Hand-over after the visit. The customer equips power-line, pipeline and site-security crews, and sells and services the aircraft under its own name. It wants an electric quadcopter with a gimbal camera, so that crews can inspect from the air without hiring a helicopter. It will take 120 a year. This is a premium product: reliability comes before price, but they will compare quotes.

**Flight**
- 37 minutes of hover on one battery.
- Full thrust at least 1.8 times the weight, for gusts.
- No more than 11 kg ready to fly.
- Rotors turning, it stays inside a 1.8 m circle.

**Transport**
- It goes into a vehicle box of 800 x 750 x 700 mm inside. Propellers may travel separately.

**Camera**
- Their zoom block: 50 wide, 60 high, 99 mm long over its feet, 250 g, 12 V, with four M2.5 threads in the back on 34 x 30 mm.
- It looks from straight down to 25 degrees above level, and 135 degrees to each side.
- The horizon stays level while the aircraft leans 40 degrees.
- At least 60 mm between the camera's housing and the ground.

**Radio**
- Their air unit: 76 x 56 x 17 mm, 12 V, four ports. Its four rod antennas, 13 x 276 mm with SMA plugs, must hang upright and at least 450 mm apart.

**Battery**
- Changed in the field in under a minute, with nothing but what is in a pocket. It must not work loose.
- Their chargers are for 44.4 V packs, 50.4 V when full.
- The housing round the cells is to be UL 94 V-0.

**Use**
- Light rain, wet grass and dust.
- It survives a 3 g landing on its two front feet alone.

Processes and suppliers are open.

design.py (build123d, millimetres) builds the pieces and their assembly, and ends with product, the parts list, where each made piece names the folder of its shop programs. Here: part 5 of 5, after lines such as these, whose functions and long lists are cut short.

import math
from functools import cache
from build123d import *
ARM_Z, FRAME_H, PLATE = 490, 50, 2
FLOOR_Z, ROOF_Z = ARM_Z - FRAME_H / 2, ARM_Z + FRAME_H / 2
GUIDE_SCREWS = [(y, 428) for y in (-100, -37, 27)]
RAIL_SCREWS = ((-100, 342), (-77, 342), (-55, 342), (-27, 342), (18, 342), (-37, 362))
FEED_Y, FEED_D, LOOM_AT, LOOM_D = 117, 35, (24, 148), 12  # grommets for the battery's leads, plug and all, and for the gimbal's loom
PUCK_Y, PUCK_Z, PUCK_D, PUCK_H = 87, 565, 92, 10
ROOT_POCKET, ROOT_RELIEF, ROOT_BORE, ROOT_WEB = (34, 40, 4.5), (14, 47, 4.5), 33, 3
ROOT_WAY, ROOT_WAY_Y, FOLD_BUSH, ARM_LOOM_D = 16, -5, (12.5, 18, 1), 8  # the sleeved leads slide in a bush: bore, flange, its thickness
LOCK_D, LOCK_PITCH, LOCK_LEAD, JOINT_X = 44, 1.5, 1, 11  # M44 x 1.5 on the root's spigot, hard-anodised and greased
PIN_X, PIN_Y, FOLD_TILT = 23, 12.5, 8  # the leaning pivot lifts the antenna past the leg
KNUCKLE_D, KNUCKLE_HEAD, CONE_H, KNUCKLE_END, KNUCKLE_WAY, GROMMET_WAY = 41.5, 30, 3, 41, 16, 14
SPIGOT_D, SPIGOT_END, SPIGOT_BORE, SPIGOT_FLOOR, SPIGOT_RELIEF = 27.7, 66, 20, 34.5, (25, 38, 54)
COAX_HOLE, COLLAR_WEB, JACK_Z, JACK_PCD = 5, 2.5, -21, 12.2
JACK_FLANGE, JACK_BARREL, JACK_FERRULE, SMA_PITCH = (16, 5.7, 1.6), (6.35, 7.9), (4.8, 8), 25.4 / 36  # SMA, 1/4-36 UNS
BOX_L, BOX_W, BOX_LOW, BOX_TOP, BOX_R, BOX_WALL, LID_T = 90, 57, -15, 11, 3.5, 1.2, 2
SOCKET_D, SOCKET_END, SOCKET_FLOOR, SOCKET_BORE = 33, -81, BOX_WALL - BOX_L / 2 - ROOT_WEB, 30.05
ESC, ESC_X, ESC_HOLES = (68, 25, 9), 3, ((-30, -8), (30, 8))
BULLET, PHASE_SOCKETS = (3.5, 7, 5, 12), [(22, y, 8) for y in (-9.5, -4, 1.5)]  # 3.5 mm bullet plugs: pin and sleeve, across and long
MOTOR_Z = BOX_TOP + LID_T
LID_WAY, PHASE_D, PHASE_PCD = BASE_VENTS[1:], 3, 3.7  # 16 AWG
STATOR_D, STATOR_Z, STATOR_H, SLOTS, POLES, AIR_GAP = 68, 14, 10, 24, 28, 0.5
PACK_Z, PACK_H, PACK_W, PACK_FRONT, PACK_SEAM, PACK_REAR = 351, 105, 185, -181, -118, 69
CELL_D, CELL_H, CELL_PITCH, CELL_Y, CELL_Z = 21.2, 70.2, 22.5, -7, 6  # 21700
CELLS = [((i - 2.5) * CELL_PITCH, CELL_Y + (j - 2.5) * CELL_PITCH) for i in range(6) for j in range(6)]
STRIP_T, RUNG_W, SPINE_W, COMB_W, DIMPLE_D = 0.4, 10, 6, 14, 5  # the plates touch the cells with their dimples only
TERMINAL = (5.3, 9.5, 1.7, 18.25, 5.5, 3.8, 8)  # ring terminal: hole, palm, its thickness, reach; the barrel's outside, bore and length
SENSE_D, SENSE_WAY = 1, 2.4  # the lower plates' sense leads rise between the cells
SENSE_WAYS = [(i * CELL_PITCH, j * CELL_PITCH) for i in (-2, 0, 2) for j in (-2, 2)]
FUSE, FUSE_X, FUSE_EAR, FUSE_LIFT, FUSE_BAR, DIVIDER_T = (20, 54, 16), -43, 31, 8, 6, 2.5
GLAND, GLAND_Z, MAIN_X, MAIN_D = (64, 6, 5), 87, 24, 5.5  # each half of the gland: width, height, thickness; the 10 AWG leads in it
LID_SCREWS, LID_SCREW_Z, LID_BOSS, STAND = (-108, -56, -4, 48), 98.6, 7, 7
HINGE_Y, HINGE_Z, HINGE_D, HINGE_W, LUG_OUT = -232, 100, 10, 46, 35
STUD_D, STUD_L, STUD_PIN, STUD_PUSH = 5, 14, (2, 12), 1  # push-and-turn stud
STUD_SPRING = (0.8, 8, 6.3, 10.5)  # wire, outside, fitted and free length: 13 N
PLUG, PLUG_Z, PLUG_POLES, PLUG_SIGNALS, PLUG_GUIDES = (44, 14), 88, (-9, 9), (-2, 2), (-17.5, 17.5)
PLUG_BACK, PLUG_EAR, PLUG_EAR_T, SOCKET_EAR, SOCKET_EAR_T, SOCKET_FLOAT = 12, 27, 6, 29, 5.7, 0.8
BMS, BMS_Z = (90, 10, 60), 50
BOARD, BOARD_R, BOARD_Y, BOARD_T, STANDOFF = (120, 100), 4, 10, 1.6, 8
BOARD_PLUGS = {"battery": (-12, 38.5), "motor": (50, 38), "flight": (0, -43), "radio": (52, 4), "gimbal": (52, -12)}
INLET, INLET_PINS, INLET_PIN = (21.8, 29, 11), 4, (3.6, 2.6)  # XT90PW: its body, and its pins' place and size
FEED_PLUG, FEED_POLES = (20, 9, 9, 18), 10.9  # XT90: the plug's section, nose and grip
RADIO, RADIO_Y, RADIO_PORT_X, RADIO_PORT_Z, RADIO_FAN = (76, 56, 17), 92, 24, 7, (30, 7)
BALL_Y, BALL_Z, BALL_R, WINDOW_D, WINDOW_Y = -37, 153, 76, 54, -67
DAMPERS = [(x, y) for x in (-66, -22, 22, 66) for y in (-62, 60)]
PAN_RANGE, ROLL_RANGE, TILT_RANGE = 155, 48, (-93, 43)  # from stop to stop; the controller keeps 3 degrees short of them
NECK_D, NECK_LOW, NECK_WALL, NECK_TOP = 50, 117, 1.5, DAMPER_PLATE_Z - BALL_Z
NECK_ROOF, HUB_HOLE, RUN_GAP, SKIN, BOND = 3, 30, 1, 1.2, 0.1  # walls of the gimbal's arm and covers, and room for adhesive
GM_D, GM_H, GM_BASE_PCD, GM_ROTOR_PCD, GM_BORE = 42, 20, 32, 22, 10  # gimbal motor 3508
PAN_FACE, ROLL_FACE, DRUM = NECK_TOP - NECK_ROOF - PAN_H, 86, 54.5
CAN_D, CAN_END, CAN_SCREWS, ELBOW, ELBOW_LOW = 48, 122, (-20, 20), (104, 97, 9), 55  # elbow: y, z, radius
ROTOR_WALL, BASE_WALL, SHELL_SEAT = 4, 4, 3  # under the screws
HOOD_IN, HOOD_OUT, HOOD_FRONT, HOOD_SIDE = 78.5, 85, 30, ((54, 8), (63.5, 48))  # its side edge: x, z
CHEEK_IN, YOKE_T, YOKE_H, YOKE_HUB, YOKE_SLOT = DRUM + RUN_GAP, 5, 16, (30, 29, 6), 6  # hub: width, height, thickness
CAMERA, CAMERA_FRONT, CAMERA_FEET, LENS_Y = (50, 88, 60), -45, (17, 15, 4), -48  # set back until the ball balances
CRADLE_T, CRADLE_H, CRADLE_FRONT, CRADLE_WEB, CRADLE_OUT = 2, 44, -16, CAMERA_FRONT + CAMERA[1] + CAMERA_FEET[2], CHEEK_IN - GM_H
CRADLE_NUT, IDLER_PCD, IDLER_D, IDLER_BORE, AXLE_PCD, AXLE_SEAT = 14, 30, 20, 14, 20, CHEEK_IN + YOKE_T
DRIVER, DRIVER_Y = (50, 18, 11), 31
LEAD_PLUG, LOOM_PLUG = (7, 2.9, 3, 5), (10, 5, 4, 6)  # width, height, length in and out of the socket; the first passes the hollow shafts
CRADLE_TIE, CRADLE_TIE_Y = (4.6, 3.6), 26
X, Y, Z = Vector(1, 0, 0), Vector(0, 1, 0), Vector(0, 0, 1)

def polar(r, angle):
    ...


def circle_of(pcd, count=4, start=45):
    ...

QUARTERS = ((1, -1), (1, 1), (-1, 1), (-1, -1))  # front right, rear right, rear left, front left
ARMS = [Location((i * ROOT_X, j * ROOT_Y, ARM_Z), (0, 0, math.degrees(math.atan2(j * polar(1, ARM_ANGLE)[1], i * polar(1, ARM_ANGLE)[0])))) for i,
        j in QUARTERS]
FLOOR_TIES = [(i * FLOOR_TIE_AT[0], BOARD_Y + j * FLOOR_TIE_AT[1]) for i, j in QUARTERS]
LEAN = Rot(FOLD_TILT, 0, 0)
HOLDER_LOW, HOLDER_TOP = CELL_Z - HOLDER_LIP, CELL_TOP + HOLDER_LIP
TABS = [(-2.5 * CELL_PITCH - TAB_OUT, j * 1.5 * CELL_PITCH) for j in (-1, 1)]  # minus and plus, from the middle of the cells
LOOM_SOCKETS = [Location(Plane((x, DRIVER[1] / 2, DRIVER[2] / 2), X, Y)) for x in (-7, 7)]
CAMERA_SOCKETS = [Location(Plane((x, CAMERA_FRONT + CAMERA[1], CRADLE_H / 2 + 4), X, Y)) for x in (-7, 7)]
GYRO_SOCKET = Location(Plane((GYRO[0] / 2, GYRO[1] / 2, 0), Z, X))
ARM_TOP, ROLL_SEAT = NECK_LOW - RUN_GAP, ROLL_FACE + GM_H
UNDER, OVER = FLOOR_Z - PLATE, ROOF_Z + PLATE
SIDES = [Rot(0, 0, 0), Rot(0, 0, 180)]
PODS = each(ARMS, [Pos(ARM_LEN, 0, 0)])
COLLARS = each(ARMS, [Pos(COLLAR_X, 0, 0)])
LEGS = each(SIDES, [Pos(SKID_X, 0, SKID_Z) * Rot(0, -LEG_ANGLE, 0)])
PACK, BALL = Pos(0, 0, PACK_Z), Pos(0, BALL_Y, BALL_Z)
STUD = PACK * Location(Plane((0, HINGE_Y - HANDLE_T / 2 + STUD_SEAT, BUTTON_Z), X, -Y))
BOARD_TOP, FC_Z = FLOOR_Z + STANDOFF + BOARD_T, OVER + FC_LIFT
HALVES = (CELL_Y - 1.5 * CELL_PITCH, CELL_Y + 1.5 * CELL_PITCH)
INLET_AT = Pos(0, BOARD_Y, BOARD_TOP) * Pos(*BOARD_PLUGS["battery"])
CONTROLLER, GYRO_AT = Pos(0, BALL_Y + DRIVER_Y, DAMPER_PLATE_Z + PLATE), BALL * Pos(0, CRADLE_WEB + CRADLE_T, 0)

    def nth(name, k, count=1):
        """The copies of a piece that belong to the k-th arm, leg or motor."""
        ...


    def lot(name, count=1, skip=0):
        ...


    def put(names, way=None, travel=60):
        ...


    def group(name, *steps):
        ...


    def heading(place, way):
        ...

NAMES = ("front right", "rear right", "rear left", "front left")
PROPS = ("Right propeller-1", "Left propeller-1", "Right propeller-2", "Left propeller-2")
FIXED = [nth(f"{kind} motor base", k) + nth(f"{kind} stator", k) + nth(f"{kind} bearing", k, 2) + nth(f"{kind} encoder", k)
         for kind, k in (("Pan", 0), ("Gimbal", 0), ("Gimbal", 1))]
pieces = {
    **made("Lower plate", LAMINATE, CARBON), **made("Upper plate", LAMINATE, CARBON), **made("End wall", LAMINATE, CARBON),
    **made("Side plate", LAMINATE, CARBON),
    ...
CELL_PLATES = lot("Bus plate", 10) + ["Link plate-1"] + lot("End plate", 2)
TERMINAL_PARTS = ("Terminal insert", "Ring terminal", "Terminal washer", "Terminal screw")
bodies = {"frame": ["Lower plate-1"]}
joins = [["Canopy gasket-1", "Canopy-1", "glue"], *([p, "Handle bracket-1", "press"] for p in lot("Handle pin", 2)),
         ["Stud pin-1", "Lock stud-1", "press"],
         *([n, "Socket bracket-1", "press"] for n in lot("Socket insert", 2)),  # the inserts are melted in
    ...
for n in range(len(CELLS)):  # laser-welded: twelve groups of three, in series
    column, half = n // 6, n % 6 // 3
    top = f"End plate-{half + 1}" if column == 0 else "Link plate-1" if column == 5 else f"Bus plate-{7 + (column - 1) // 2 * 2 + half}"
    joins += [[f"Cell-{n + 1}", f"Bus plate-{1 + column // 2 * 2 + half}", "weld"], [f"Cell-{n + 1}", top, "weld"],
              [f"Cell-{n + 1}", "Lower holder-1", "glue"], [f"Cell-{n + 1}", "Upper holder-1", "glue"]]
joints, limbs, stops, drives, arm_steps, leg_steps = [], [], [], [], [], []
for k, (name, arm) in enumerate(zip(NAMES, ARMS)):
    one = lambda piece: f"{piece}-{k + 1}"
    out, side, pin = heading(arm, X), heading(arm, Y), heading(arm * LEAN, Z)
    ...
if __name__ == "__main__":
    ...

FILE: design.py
    for k, (leg, hand) in enumerate(zip(LEGS, ("Right", "Left"))):
        one = lambda piece: f"{piece}-{k + 1}"
        out, rear, up = heading(SIDES[k], X), heading(leg, Y), heading(leg, Z)
        feet, clamps, cheeks, fixing = nth("Foot", k, 2), nth("Leg clamp", k, 3), nth("Leg cheek", k, 2), nth("Cheek screw", k, 4)
        joins += [[one("Tee"), one("Skid"), "glue"], [one("Leg tube"), one("Tee"), "glue"], *([f, one("Skid"), "glue"] for f in feet),
                  *([c, one("Leg tube"), "clamp"] for c in clamps), [one("Leg pin"), clamps[1], "press"],
                  [one("Leg cap"), one("Leg tube"), "glue"]]
        leg_steps += [
            group(f"side {k + 1}", put([one("Side plate")]), put([f"{hand} rail-1", f"{hand} guide-1"], -out),
                  put(nth("Rail screw", k, len(RAIL_SCREWS)) + nth("Guide screw", k, len(GUIDE_SCREWS)), out), put([one("Leg mount")], out),
                  put(nth("Heel screw", k, 2), out)),
            put([f"@side {k + 1}"], out), put(nth("Mount screw", k, 2) + nth("Side screw", k, 2) + nth("Side screw", k + 2, 2), out),
            group(f"leg {k + 1}", put([one("Tee")]), put([one("Skid")], rear, 400), put([one("Tee screw")], heading(leg, X)),
                  put([one("Tee nut")], heading(leg, -X)), put(feet[:1], -rear), put(feet[1:], rear), put([one("Leg tube")], up),
                  *(put([s], rear * j) for s, j in zip(nth("Leg screw", k, 2), (-1, 1))), *(put([c], up, 90) for c in clamps),
                  put([one("Leg pin")], rear), put([one("Leg cap")], up), put(cheeks[:1], -rear), put(cheeks[1:], rear),
                  put(nth("Leg bolt", k, 6), -Y), put(nth("Leg nut", k, 6), Y)),
            put([f"@leg {k + 1}"], out), put(fixing[:2], -rear, 20), put(fixing[2:], rear, 20)]

    bodies.update({
        "pan": ["Pan arm-1", "Arm cover-1", "Hub sleeve-1", "Roll sleeve-1", "Pan rotor-1", "Hub plug-1", "Roll cover-1", *lot("Cover screw", 2),
                *lot("Pan screw", 4), *lot("Roll base screw", 4), *FIXED[1]],
        "roll": ["Yoke-1", "Hood-1", *lot("Hood screw", 2), "Roll stop screw-1", "Gimbal rotor-1", *lot("Cheek cover", 2), *lot("Roll screw", 4),
                 *lot("Tilt base screw", 4), "Idler axle-1", *lot("Axle screw", 2), "Tilt stop screw-1", "Bearing inner ring-9", *FIXED[2]],
        "ball": ["Cradle-1", "Cable bush-2", "Cradle tie-1", "Gimbal rotor-2", "Bearing outer ring-9", "Idler hub-1", *lot("Idler screw", 2),
                 *lot("Clinch nut", 4), *lot("Tilt screw", 4), "Camera-1", "Lens-1", *lot("Camera screw", 4), "Gyro-1", *lot("Gyro screw", 2),
                 *lot("Gimbal plug", 3, 9), "Rear shell-1", *lot("Cradle screw", 2), *lot("Ball gasket", 2), "Front shell-1", "Window-1",
                 *lot("Shell screw", 4)],
        "battery": ["Battery case-1", "Battery lid-1", "Lid gasket-1", *lot("Cable gland", 2), "Battery front-1", "Handle bracket-1",
                    *lot("Hanger screw", 3), "Lower holder-1", "Upper holder-1", "Pack divider-1", *lot("Pack pad", 4), "Fuse-1", *lot("Fuse screw", 2),
                    *lot("Cell", len(CELLS)), *CELL_PLATES, *(n for part in TERMINAL_PARTS for n in lot(part, 2)), "Management board-1",
                    "Battery plug-1", *lot("Plug screw", 2), *lot("Lid screw", 8), *lot("Front screw", 4), *lot("Management screw", 4),
                    *lot("Handle pin", 2)],
        "handle": ["Handle-1", *lot("Handle washer", 2), "Stud spring-1"], "stud": ["Lock stud-1", "Stud pin-1"]})
    UNLOCKED = {"stud.slide": -STUD_PUSH, "stud.turn": 90}
    joints += [
        {"name": "pan", "type": "hinge", "on": "frame", "moves": "pan", "at": BALL.position + Z * PAN_FACE, "axis": Z,
         "range": [-PAN_RANGE, PAN_RANGE]},
        {"name": "roll", "type": "hinge", "on": "pan", "moves": "roll", "at": BALL.position, "axis": Y, "range": [-ROLL_RANGE, ROLL_RANGE]},
        {"name": "tilt", "type": "hinge", "on": "roll", "moves": "ball", "at": BALL.position, "axis": -X, "range": list(TILT_RANGE)},
        {"name": "battery", "type": "slide", "on": "frame", "moves": "battery", "at": PACK.position, "axis": -Y, "range": [0, 180], "comes_out": True,
         "after": {**UNLOCKED, "handle": 90}},
        {"name": "handle", "type": "hinge", "on": "battery", "moves": "handle", "at": (0, HINGE_Y, PACK_Z + HINGE_Z), "axis": -X, "range": [0, 90],
         "after": UNLOCKED, "holds_by": ["Handle washer-1", "Handle bracket-1"]},
        {"name": "stud", "type": "turn-slide", "on": "handle", "moves": "stud", "at": STUD.position, "axis": -Y,
         "range": {"slide": [-STUD_PUSH, 0], "turn": [0, 90]}, "after": {"stud.slide": -STUD_PUSH}, "holds_by": ["Stud pin-1", "Handle bracket-1"]}]
    springs = [{"copy": "Stud spring-1", "from": ["handle", (STUD * Pos(0, 0, -STUD_SPRING[2])).position], "to": ["stud", STUD.position]}]
    stops += [{"joint": "stud.turn", "at": at, "between": ["Stud pin-1", "Handle bracket-1"]} for at in (0, 90)]
    stops += [{"joint": "stud.slide", "at": 0, "between": ["Stud pin-1", "Handle bracket-1"]},
              {"joint": "stud.slide", "at": -STUD_PUSH, "between": ["Lock stud-1", "Handle-1"]}]
    stops += [{"joint": joint, "at": at, "between": pair} for joint, ends, pair in (
        ("pan", (-PAN_RANGE, PAN_RANGE), ["Pan arm-1", "Pan stop screw-1"]), ("roll", (-ROLL_RANGE, ROLL_RANGE), ["Roll stop screw-1", "Roll sleeve-1"]),
        ("tilt", TILT_RANGE, ["Rear shell-1", "Tilt stop screw-1"])) for at in ends]
    stops += [{"joint": "handle", "at": at, "between": ["Handle-1", "Handle bracket-1"]} for at in (0, 90)]
    stops += [{"joint": "battery", "at": 0, "between": ["Battery front-1", "Right guide-1"]}]
    drives += [{"joint": joint, "by": [f"{kind} stator-{k}", f"{kind} rotor-{k}"], "rated": rated, "peak": peak, "speed": 120, "brake": False}
               for joint, kind, k, rated, peak in (("pan", "Pan", 1, 0.16, 0.23), ("roll", "Gimbal", 1, 0.1, 0.15), ("tilt", "Gimbal", 2, 0.1, 0.15))]

    # Leads are pulled through the arms and the gimbal as these are built; the order lists pieces only
    order = [
        *arm_steps,
        put(["Lower plate-1"]), put(["Feed grommet-1", "Loom grommet-1"], Z), {"put": ["Cable tie-1", *lot("Floor tie", 4)], "in_place": "tied"},
        put(lot("Post", 8), Z), put(lot("Post screw", 8), -Z), put(["Latch keeper-1"], Z), put(lot("Keeper screw", 2), Z),
        put(lot("Keeper nut", 2), -Z),
        group("board", put(["Power board-1"]), put(["Feed inlet-1"], Z)),
        put(lot("Standoff", 4), Z), put(lot("Board screw", 4), -Z), put(["@board"], Z), put(lot("Board screw", 4, 4), Z),
        group("socket", put(["Socket bracket-1"]), put(lot("Socket insert", 2), -Y), put(["Battery socket-1"], -Y),
              put(lot("Socket screw", 2), -Y)),
        put(["@socket"], -Z), put(lot("Bracket screw", 2), Z), put(["Feed plug-1"], Y, 20),
        *(put([f"@{name} arm"], heading(arm, X)) for name, arm in zip(NAMES, ARMS)), put(lot("Root screw", 8), -Z),
        put(lot("Sleeve catch", 4), -Z), put(lot("Catch screw", 8), -Z),
        put(lot("End wall", 2), Z), put(lot("Wall screw", 2), -Y), put(lot("Wall screw", 2, 2), Y),
        group("roof", put(["Upper plate-1"]), put(lot("Soft standoff", 4), Z), put(lot("Stack screw", 4), -Z), put(["Flight controller-1"], Z),
              put(lot("Stack screw", 4, 4), Z),
              put(["Radio-1"], Z), put(lot("Radio screw", 4), -Z)),
        put(["@roof"], Z), put(lot("Root screw", 16, 8) + lot("Post screw", 4, 8), Z),
        *leg_steps,
        group("front shell", put(["Front shell-1"]), put(["Window-1"], -Y)),
        group("ball", put(["Cradle-1"]), {"put": ["Cable bush-2"], "path": [[-6, 0, 0], [0, -60, 0]]},
              {"put": lot("Clinch nut", 2), "path": [[6, 0, 0], [0, -60, 0]]}, put(lot("Clinch nut", 2, 2), -Y, 80),
              put([*FIXED[2], "Gimbal rotor-2"], X),
              {"put": lot("Tilt screw", 4), "path": [[-12, 0, 0], [0, -60, 0]]}, put(["Idler hub-1"], -X), put(lot("Idler screw", 2), -X),
              put(["Bearing outer ring-9", "Bearing inner ring-9"], -X), put(["Gyro-1"], Y), put(lot("Gyro screw", 2), -Y, 80),
              put(["Camera-1", "Lens-1"], -Y, 80), put(lot("Camera screw", 4), Y), put(lot("Gimbal plug", 2, 9), Y),
              put(["Gimbal plug-12"], X), {"put": ["Cradle tie-1"], "in_place": "tied"}, put(["Rear shell-1"], Y, 80), put(lot("Cradle screw", 2), Y),
              put(lot("Ball gasket", 2), -Y, 80),
              put(["@front shell"], -Y, 80), put(lot("Shell screw", 4), Y, 80)),
        group("yoke", put(["Yoke-1"]), put(["Roll stop screw-1"], Y), put([*FIXED[1], "Gimbal rotor-1"], Y), put(lot("Roll screw", 4), -Y, 160),
              {"put": ["@ball"], "path": [[-RUN_GAP / 2, 0, 0], [0, 0, -160]]}, put(lot("Tilt base screw", 4), X), put(["Idler axle-1"], -X),
              put([*lot("Axle screw", 2), "Tilt stop screw-1"], -X), put(["Cheek cover-1"], X), put(["Cheek cover-2"], -X), put(["Hood-1"], Z, 100),
              put(lot("Hood screw", 2), Z, 100)),
        group("gimbal", put(["Pan arm-1"]), put(["Arm cover-1"], -X), put(["Hub sleeve-1"], -Z), put(["Roll sleeve-1"], -Y),
              put([*FIXED[0], "Pan rotor-1"], Z), put(lot("Pan screw", 4), -Z, 80), put(["Hub plug-1"], -Z), put(["@yoke"], -Y, 200),
              put(lot("Roll base screw", 4), Y), put(["Roll cover-1"], Y), put(lot("Cover screw", 2), Y),
              put(["Neck-1"], Z), put(["Damper plate-1"], Z), put(["Cable bush-1"], Z),
              put(lot("Neck screw", 4), Z), put(["Pan stop screw-1"], Y), put(["Gimbal controller-1"], Z),
              put(lot("Controller screw", 2), -Z, 20), {"put": lot("Gimbal plug", 9), "path": [[0, -4, 0], [0, 0, 30]]},
              put(lot("Loom plug", 2), Y), put(lot("Guard post", 4), Z), put(lot("Guard screw", 4), -Z, 20),
              put(lot("Damper", len(DAMPERS)), Z), put(["Tray-1"], Z), put(lot("Guard washer", 4), Z), put(lot("Guard screw", 4, 4), Z)),
        put(["@gimbal"], -Z), put(lot("Tray screw", 6), -Z),
        group("canopy", put(["Canopy-1"]), put(["Canopy gasket-1"], -Z), put(["Puck gasket-1"], Z), put(["Satellite antenna-1"], Z),
              put(lot("Puck screw", 4), -Z)),
        put(["@canopy"], Z), put(lot("Canopy screw", 4), Z), put(lot("Antenna", 4), -Z),
        put(list(PROPS), Z), put(lot("Propeller cap", 4), Z), put(lot("Propeller screw", 16), Z),
        group("upper holder", put(["Upper holder-1"]), put(lot("Terminal insert", 2), Z)),
        group("cells", put(["Lower holder-1"]), put(lot("Cell", len(CELLS)), Z), put(["@upper holder"], Z), put(CELL_PLATES[:6], -Z),
              put(CELL_PLATES[6:], Z), put(["Pack divider-1", *lot("Pack pad", 4)], Z), put(["Fuse-1"], Z), put(lot("Fuse screw", 2), Z)),
        group("lid", put(["Battery lid-1"]), put(["Lid gasket-1"], -Z)),
        group("front", put(["Battery front-1"]), put(["Handle bracket-1"], -Y), put(lot("Hanger screw", 3), Y, 80)),
        group("battery", put(["Battery case-1"]), put(["@cells"], Z, 120), {"put": ["Battery plug-1"], "path": [[0, -12, 0], [0, 0, 40]]},
              put(lot("Plug screw", 2), Y), put(["Cable gland-1"], -Y), put(["Cable gland-2"], -Y), put(["Management board-1"], -Y),
              put(lot("Management screw", 4), -Y), {"put": lot("Ring terminal", 2), "path": [[0, 0, 5], [8, 0, 0], [0, 0, 40]]},
              put(lot("Terminal washer", 2), Z), put(lot("Terminal screw", 2), Z),
              put(["@lid"], Z), put(lot("Lid screw", 4), X), put(lot("Lid screw", 4, 4), -X), put(["@front"], -Y), put(lot("Front screw", 4), -Y, 130)),
        group("handle", put(["Handle-1"]), put(["Handle washer-1"], X), put(["Handle washer-2"], -X)),
        put(["@battery"], -Y, 320), put(["@handle"], -Z), put(["Handle pin-1"], X, 30), put(["Handle pin-2"], -X, 30),
        put(["Stud spring-1"], -Y), put(["Lock stud-1"], -Y), put(["Stud pin-1"], X)]

    # Supply rails and what hangs on them:
    #   44 V (36 to 50), 20 A hovering; the peak of 2610 W is 73 A at 36 V: cells (3 x 45 A), 100 A fuse, 120 A management board, 110 A anti-spark
    #     plug, two 10 AWG leads, XT90 inlet and shunt on the power board; from there an XT30 pair of 14 AWG through each arm (18 A peak) to its
    #     40 A speed controller, and three phase leads of 16 AWG, with bullet plugs and a loop that lets the lid lift 70 mm, to each stator.
    #     Each controller's limit is set to 21 A in the phases and 640 W from the rail.
    #     The management board reads all thirteen taps of the pack, and a thermistor.
    #   12 V 3.5 A, 3.3 A peak: the gimbal's own regulator on the power board, current-limited and behind a 2 A fuse, through a 10 A plug to the gimbal
    #     controller, which reads the gyro on the cradle and the three encoders, drives the pan, roll and tilt motors and feeds the camera, each by a
    #     lead of its own through the hollow shafts, where it twists between the stops.
    #   12 V 1 A, 0.7 A peak: a second regulator, for the radio alone.
    #   5 V 1 A, 0.6 A peak: a third, for the flight controller and the satellite receiver; the same lead brings current and voltage readings.
    #     All on the board's 44 V is rated 100 V, above the 87 V at which its surge diode clamps; a switch parts the gimbal's regulator from it at 57 V.
    #   Signals: flight controller to each speed controller, to the radio and to the management board; radio to each antenna's jack by coaxial cable,
    #     and to the gimbal (commands down, video up).
    #   There are no brakes and no stop button aboard: the ground unit disarms the motors, and drawing the battery isolates everything.
    # Signal, 5 V, 12 V and gimbal leads have two to six cores, and keyed plugs where they aren't a motor's own; each is drawn as one plain cable
    def cable(d, colour, *runs):
        """Each run is a body, a place, and points in that place; a point may be followed by the cable's direction there."""
        marks = [(body, (place * Pos(*p[:3])).position, heading(place, Vector(p[3:])) if len(p) > 3 else None) for body, place, *points in runs
                 for p in points]
        ways = [way or (marks[n][1] - marks[max(n - 1, 0)][1]).normalized() + (marks[min(n + 1, len(marks) - 1)][1] - marks[n][1]).normalized() for n,
                (_, _, way) in enumerate(marks)]
        return {"d": d, "finish": f"{colour} rubber", "through": [[body, point, way.normalized()] for (body, point, _), way in zip(marks, ways)]}

    HERE, ON_BOARD = Pos(), Pos(0, BOARD_Y, BOARD_TOP)
    FC_PORT, RADIO_PORT, ESC_TOP = FC_Z + BOARD_T + 2, OVER + RADIO_PORT_Z, BOX_LOW + BOX_WALL + 5
    cables = []

    for k, (name, arm, (i, j)) in enumerate(zip(NAMES, ARMS, QUARTERS)):
        limb, (px, py), (tx, ty) = f"{name} arm", BOARD_PLUGS["motor"], FLOOR_TIES[k]
        # In a braided sleeve the four leads are tied fast in the knuckle and slide in the root's bush; folding draws 28 mm from their loops in the frame
        hinge = lambda y, z: [("frame", arm * LEAN, (-32, y - 3, z, 1, 0, 0), (JOINT_X - 4, y - 3, z, 1, 0, 0), (PIN_X - 2, y - 1, z, 1, 0.15, 0)),
                              (limb, arm * LEAN, (SPIGOT_FLOOR - ROOT_WEB, y, z, 1, 0, 0), (KNUCKLE_END, y, z, 1, 0, 0))]
        cables.append(cable(ARM_LOOM_D, "black", *hinge(0, 0)))
        for pole, colour in ((1, "red"), (-1, "black")):
            s, floor = 1.75 * pole, FLOOR_Z + 1.8
            cables.append(cable(3.4, colour,
                                ("frame", ON_BOARD, (i * px + 2.5 * pole, j * py, 0, 0, 0, 1), (i * px + 2.5 * pole, j * py, 8, 0, 0, 1),
                                 (i * (px + 5) + s, j * (py + 11.5), 20, 0.4 * i, j, 0), (i * (px + 12) + s, j * (py + 22), 6, 0.3 * i, 0, -1)),
                                ("frame", HERE, (tx + s, ty, floor, 0, j, 0), (i * 52, ty + j * (15 + s * i), floor + 8 + s, -i, 0, 0.4),
                                 (i * 36, j * 111, ARM_Z - 4 + s, 0.15 * i, j, 0.3)), *hinge(0, s),
                                (limb, PODS[k], (SOCKET_FLOOR - 8, 1.9 * pole, 0, 1, 0, 0), (-24, 2.2 * pole, ESC_TOP, 1, 0, -0.9))))
        cables.append(cable(1.6, "white",
                            ("frame", HERE, (i * 18.5, j * 6, FC_PORT, i, 0, 0), (i * 40, j * 8, OVER, 0.3 * i, 0, -1),
                             (i * 58, j * 55, ROOF_Z - 8, 0, j, 0), (i * 28, j * 108, ARM_Z + 8, -0.2 * i, j, -0.3)), *hinge(2.4, 0),
                            (limb, PODS[k], (SOCKET_FLOOR - 8, 0, -3.4, 1, 0, 0), (-30, 0, ESC_TOP, 1, 0, -0.8))))
        port = RADIO_Y + j * (RADIO[1] / 2 + 5)
        drop = [(i * RADIO_PORT_X, port + 11 * j, ROOF_Z - 2, 0, 0, -1), (i * 22, port - 8, ARM_Z + 12, 0, -1, 0),
                (i * 31, port - 14, ARM_Z + 7, i, 0.3, -0.6)] if j > 0 else [
            (i * RADIO_PORT_X, port - 14, ROOF_Z - 1, 0, -1, -1), (i * RADIO_PORT_X, 0, ROOF_Z - 13, 0, -1, 0), (i * 52, -60, ARM_Z + 12, 0, -1, 0),
            (i * 24, -108, ARM_Z + 3, 0, -1, -0.2)]
        cables.append(cable(1.8, "brown", ("frame", HERE, (i * RADIO_PORT_X, port, RADIO_PORT, 0, j, 0), *drop), *hinge(-2.5, 0),
                            (limb, COLLARS[k], (-40, -4, -4, 1, 0, 0), (-9, 0, -4, 1, 0, 0), (0, 0, JACK_Z + JACK_FERRULE[1], 0, 0, -1))))
        for (u, v), socket, lane, colour in zip(circle_of(PHASE_PCD, 3, 90), (1, 2, 0), (22.5, 21, 24.2), ("yellow", "red", "black")):
            (sx, sy, sz), x, z = PHASE_SOCKETS[socket], LID_WAY[0] + u, v - 0.5
            tail, sz, turn = sx + ESC_X - BULLET[3], sz + BOX_LOW + BOX_WALL, (lane - sy) / 2
            cables.append(cable(PHASE_D, colour, (
                limb, PODS[k], (x, v, MOTOR_Z + STATOR_Z - 4.5, 0, 0, -1), (x, v, z + 10, 0, 0, -1), (x, v + 10, z, 0, 1, 0),
                (x - lane + v + 10, lane, z, -1, 0, 0), (6, lane, z - 1, -1, 0, -0.1), (6 - turn, lane - turn, (z + sz) / 2 - 1, 0, -1, -0.1),
                (6, sy, sz, 1, 0, 0), (tail, sy, sz, 1, 0, 0))))

    PLUG_AT, FUSE_Z, LUG_Z = PACK_Z + PLUG_Z, HOLDER_TOP + FUSE_LIFT + 7, HOLDER_TOP + STRIP_T + TERMINAL[4] / 2
    for pole, colour in ((-1, "red"), (1, "black")):
        cables.append(cable(MAIN_D, colour,
                            ("frame", HERE, (9 * pole, PACK_REAR + 22, PLUG_AT, 0, 1, 0), (-3, FEED_Y - 1 - 3 * pole, UNDER - 3.5, -0.2 - 0.25 * pole, 0, 1)),
                            ("frame", INLET_AT, (-FEED_POLES / 2 * pole, INLET[1] - INLET_PINS + FEED_PLUG[3], INLET[2] / 2, 0, -1, 0))))
    (tab_x, _), strip, bms_face, inside = TABS[0], HOLDER_TOP + STRIP_T, PACK_SEAM - STAND - BOARD_T, PACK_SEAM + 6
    fuse_front, fuse_rear, plug_back = CELL_Y - FUSE[1] / 2, CELL_Y + FUSE[1] / 2, PACK_REAR - PLUG_BACK
    cables += [
        cable(MAIN_D, "red", ("battery", PACK, (tab_x, HALVES[1] - TERMINAL[3], LUG_Z, 0, -1, 0), (FUSE_X - 36, fuse_front, FUSE_Z, 0, -1, 0),
                              (FUSE_X - 18, fuse_front - 18, FUSE_Z, 1, 0, 0), (FUSE_X, fuse_front, FUSE_Z, 0, 1, 0))),
        cable(MAIN_D, "red", ("battery", PACK, (FUSE_X, fuse_rear, FUSE_Z, 0, 1, 0), ((FUSE_X - 9) / 2, (fuse_rear + plug_back) / 2, PLUG_Z + 2, 1, 0.1, -0.1),
                              (-9, plug_back, PLUG_Z, 0, 1, 0))),
        cable(MAIN_D, "black", ("battery", PACK, (tab_x, HALVES[0] - TERMINAL[3], LUG_Z, 0, -1, 0), ((tab_x - MAIN_X) / 2, -86, GLAND_Z - 3, 1, 0, 0.1),
                                (-MAIN_X, inside, GLAND_Z, 0, -1, 0), (-MAIN_X, bms_face, GLAND_Z, 0, -1, 0))),
        cable(MAIN_D, "black", ("battery", PACK, (MAIN_X, bms_face, GLAND_Z, 0, 1, 0), (MAIN_X, inside, GLAND_Z, 0, 1, 0),
                                (MAIN_X, -40, PLUG_Z + 2, 0, 1, 0), (9, plug_back, PLUG_Z, 0, 1, 0))),
        cable(2, "white", ("battery", PACK, (17, bms_face - 3, BMS_Z + 26, 0, 0, 1), (17, bms_face - 3, GLAND_Z - 7, 0, 0, 1),
                           (17, bms_face + 4, GLAND_Z, 0, 1, 0), (17, inside, GLAND_Z, 0, 1, 0), (0, plug_back, PLUG_Z + 3, 0, 1, 0))),
        cable(2, "white", ("frame", HERE, (0, PACK_REAR + 22, PLUG_AT + 3, 0, 1, 0), (6, FEED_Y - 3, UNDER - 3, 0, 0, 1),
                           (4, 80, ARM_Z + 6, 0, -1, 0.3), (0, 42, ROOF_Z, 0, -0.8, 1), (0, 18.5, FC_PORT, 0, -1, 0))),
        cable(3, "red", ("frame", ON_BOARD, (*BOARD_PLUGS["flight"], 0, 0, 0, 1)),
              ("frame", HERE, (0, -36, OVER, 0, 0, 1), (0, -18.5, FC_PORT, 0, 1, 0))),
        cable(3, "red", ("frame", ON_BOARD, (*BOARD_PLUGS["radio"], 0, 0, 0, 1)),
              ("frame", HERE, (50, 38, ROOF_Z - 4, 0, 0.5, 1), (55, 62, RADIO_PORT + 2, 0, 1, 0),
               (RADIO[0] / 2, RADIO_Y - 10, RADIO_PORT, -1, 0, 0))),
        cable(2, "white", ("frame", HERE, (6, 18.5, FC_PORT, 0, 1, 0), (6, RADIO_Y - RADIO[1] / 2, RADIO_PORT, 0, 1, 0))),
        cable(3, "black", ("frame", HERE, (0, PUCK_Y, PUCK_Z, 0, 0, -1), (-3, PUCK_Y - 30, PUCK_Z - 20, 0, -1, -0.2), (-5, 18.5, FC_PORT, 0, -1, 0)))]
    comb = 2.5 * CELL_PITCH + COMB_W / 2
    taps = [*((x, y + CELL_Y, HOLDER_LOW) for x, y in SENSE_WAYS), (comb, CELL_Y, strip),
            *((x, CELL_Y + j * CELL_PITCH, strip) for x in (-comb, -CELL_PITCH, CELL_PITCH) for j in (-2, 2)),
            (CELL_PITCH, HALVES[0], strip)]  # the last is the thermistor's
    for n, (x, y, z) in enumerate(sorted(taps)):
        lane, over = 2.2 * (n - 6.5), HOLDER_TOP + 4 + abs(x) / 20
        s = math.copysign(1, lane - x)
        across = [(x + 4 * s, y, over, s, 0, 0), (lane - 5 * s, y, over, s, 0, 0), (lane, y - 5, over, 0, -1, 0)] if abs(lane - x) > 10 else [
            (x, y - 4, over, 0, -1, 0), (lane, y - 20, over, 0, -1, 0)]
        cables.append(cable(SENSE_D, "white", ("battery", PACK, (x, y, z, 0, 0, 1), *[(x, y, HOLDER_TOP, 0, 0, 1)] * (z == HOLDER_LOW), *across,
                                               (lane, inside, GLAND_Z, 0, -1, 0), (lane, bms_face + 4, GLAND_Z, 0, -1, 0),
                                               (lane, bms_face - 3, BMS_Z + 26, 0, 0, -1))))

    def loom(n):
        """From the grommet in the lower plate, behind the battery, to the gimbal controller."""
        (x, y), (u, v, w) = LOOM_AT, LOOM_SOCKETS[n].position
        return [("frame", HERE, (x + 3.1 * n - 1.55, y, FLOOR_Z + 8, 0, 0, -1), (x + 3.1 * n - 1.55, y, PACK_Z + 20, 0, 0, -1)),
                ("frame", CONTROLLER, (u, PACK_REAR + 20, w, 0, -1, 0), (u, v + LOOM_PLUG[3], w, 0, -1, 0))]

    cables += [
        cable(3, "black", ("frame", ON_BOARD, (*BOARD_PLUGS["gimbal"], 0, 0, 0, 1), (30, 20, 22, -0.4, 1, 0), (15, 110, 18, 0, 1, 0)), *loom(1)),
        cable(3, "grey", ("frame", HERE, (0, RADIO_Y + RADIO[1] / 2, RADIO_PORT, 0, 1, 0), (4, RADIO_Y + 47, ROOF_Z - 5, 0.3, 0.1, -1)), *loom(0))]

    def neck(k):
        """From the k-th socket, counted from the middle of the controller's front, into the pan motor's shaft."""
        (u, v), high = polar(1, 90 - 23 * k), NECK_TOP + PLATE + DRIVER[2] / 2
        return ("frame", BALL, (5 * k, DRIVER_Y - DRIVER[1] / 2 - LEAD_PLUG[3], high, 0, -1, 0), (7.6 * u, 7.6 * v, high, -u, -v, 0),
                (3.3 * u, 3.3 * v, NECK_TOP + PLATE + 1, 0, 0, -1))

    def down_arm(k):
        """On through the shaft and the pan arm, to the back of the roll motor."""
        x = 1.4 * k
        return [neck(k), ("pan", BALL, (*polar(3.3, 90 - 23 * k), NECK_LOW + 5, 0, 0, -1), (x, 18, 107, 0, 1, -0.1), (x, 80, 80, 0, 1, -0.9),
                          (x, 106, 38, 0, 0.7, -1), (x, CAN_END - 5, 12, 0, 0, -1))]

    def strand(n, *marks):
        """The n-th of five leads that lie round a line."""
        return [(*Plane(p[:3], Z.cross(Vector(p[3:])), p[3:]).from_local_coords(polar(1.05, 72 * n)), *p[3:]) for p in marks]

    def round_yoke(n):
        """Through the roll motor's shaft, out of the yoke's slot, along its top under the hood, and round to the back of the tilt motor."""
        top, channel = YOKE_H / 2 + 2.6, (HOOD_IN + HOOD_OUT) / 2 - 1
        return [("pan", BALL, *strand(n, (0, ROLL_SEAT + BASE_WALL, 0, 0, -1, 0))),
                ("roll", BALL, *strand(n, (0, ROLL_FACE + 2, 0, 0, -1, 0), (4, ROLL_FACE - 3.7, 4, 1, 0, 1), (16, 80.5, top + 1.7, 1, -0.3, 0),
                                       *((*polar(channel, a), top, *polar(1, a - 90), 0) for a in (70, 48)), (58, 47, top, 0, -1, 0),
                                       (60, 35, top, 0.4, -1, 0), (65, 20, 4, 0.1, -1, -0.5), (66, 6.5, 0, 0, -1, 0), (AXLE_SEAT - 1, 0, 0, -1, 0, 0)))]

    encoder = GM_BORE / 2 + 0.7
    for s, colour in ((-1, "red"), (1, "grey")):  # each motor's phases and its encoder
        cables += [
            cable(1.2, colour, neck(4 * s), ("frame", BALL, (encoder * s, 0, NECK_TOP - NECK_ROOF - 0.8, 0, 0, -1))),
            cable(1.2, colour, *down_arm(3 * s), ("pan", BALL, *((encoder * s, ROLL_SEAT + y, 0, 0, -1, 0) for y in (BASE_WALL, -0.8)))),
            cable(1.2, colour, *down_arm(2 * s), *round_yoke(2 * s), ("roll", BALL, (CHEEK_IN - 0.8, -encoder * 0.8, encoder * 0.6 * s, -0.2, -0.9, 0.5 * s)))]
    leg, web, over = CRADLE_OUT - CRADLE_T, CRADLE_WEB + CRADLE_T, CAMERA_SOCKETS[0].position.Z
    tail, (gyro_x, gyro_y, _) = CAMERA_FRONT + CAMERA[1] + LEAD_PLUG[3], GYRO_SOCKET.position
    ends = [[(leg - 5, web - 3, over + 1.3, 0, 1, 0), (10, web + 12, over + 1.3, -1, 0, 0), (-7, tail, over, 0, -1, 0)],
            [(leg - 5, web - 3, over, 0, 1, 0), (18, web + 8, over, -1, 0, 0), (7, tail, over, 0, -1, 0)],
            [(leg - 4, web - 3, over - 1.3, 0, 1, 0), (leg - 4, web + 5, over - 9, 0, 0, -1), (gyro_x + LEAD_PLUG[3], web + gyro_y, 0, -1, 0, 0)]]
    for n, end, colour in zip((1, 0, -1), ends, ("red", "grey", "green")):  # the camera's supply, its video, and the gyro: along the cradle's leg and over it
        z = 1.2 * n
        cables.append(cable(1.2, colour, *down_arm(n), *round_yoke(n), (
            "ball", BALL, (leg + 1, 0, z, -1, 0, 0), (leg - 4, 5, z, 0, 1, 0), (leg - 0.7, CRADLE_TIE_Y - 4, z, 0, 1, 0),
            (leg - 0.7, CRADLE_TIE_Y + 3, z, 0, 1, 0), (leg - 3, 38 - z, 11, 0, 0, 1), *end)))
    SPIN = lambda turns: {f"{name} rotor": 360 * turns for name in NAMES}
    product = {
        "name": "Surveillance quadcopter with ball camera", "yearly": 120, "balances": True,
        "pieces": pieces, "bodies": bodies, "joins": joins, "joints": joints, "limbs": limbs, "stops": stops, "springs": springs, "drives": drives,
        "order": order, "cables": cables,
        "tools": [{"on": "Camera-1", "at": BALL.position + Y * WINDOW_Y, "payload_kg": 0}],  # the camera is the payload, and is among the pieces
        "show": [{"move": {**SPIN(2), "tilt": -20}, "seconds": 1.2}, {"move": {**SPIN(6), "pan": 100, "tilt": -45}, "seconds": 1.4, "steady": True},
                 {"move": {**SPIN(11), "pan": -70, "roll": 30}, "seconds": 1.6, "steady": True},
                 {"move": {**SPIN(15), "pan": 0, "roll": -25, "tilt": -90}, "seconds": 1.2, "steady": True},
                 {"move": {**SPIN(17), "roll": 0, "tilt": 0}, "seconds": 1}],
        "spec": {"grams": 9250, "volts": 44.4, "watts": 865, "run_hours": 0.63,
                 "loads": [{"on": "Motor base-1", "newtons": 47, "way": [0, 0, 1]},  # one rotor's full thrust
                           {"on": "Upper plate-1", "newtons": 180, "way": [0, 0, -1]}]}}  # what a 3 g landing adds to the weight
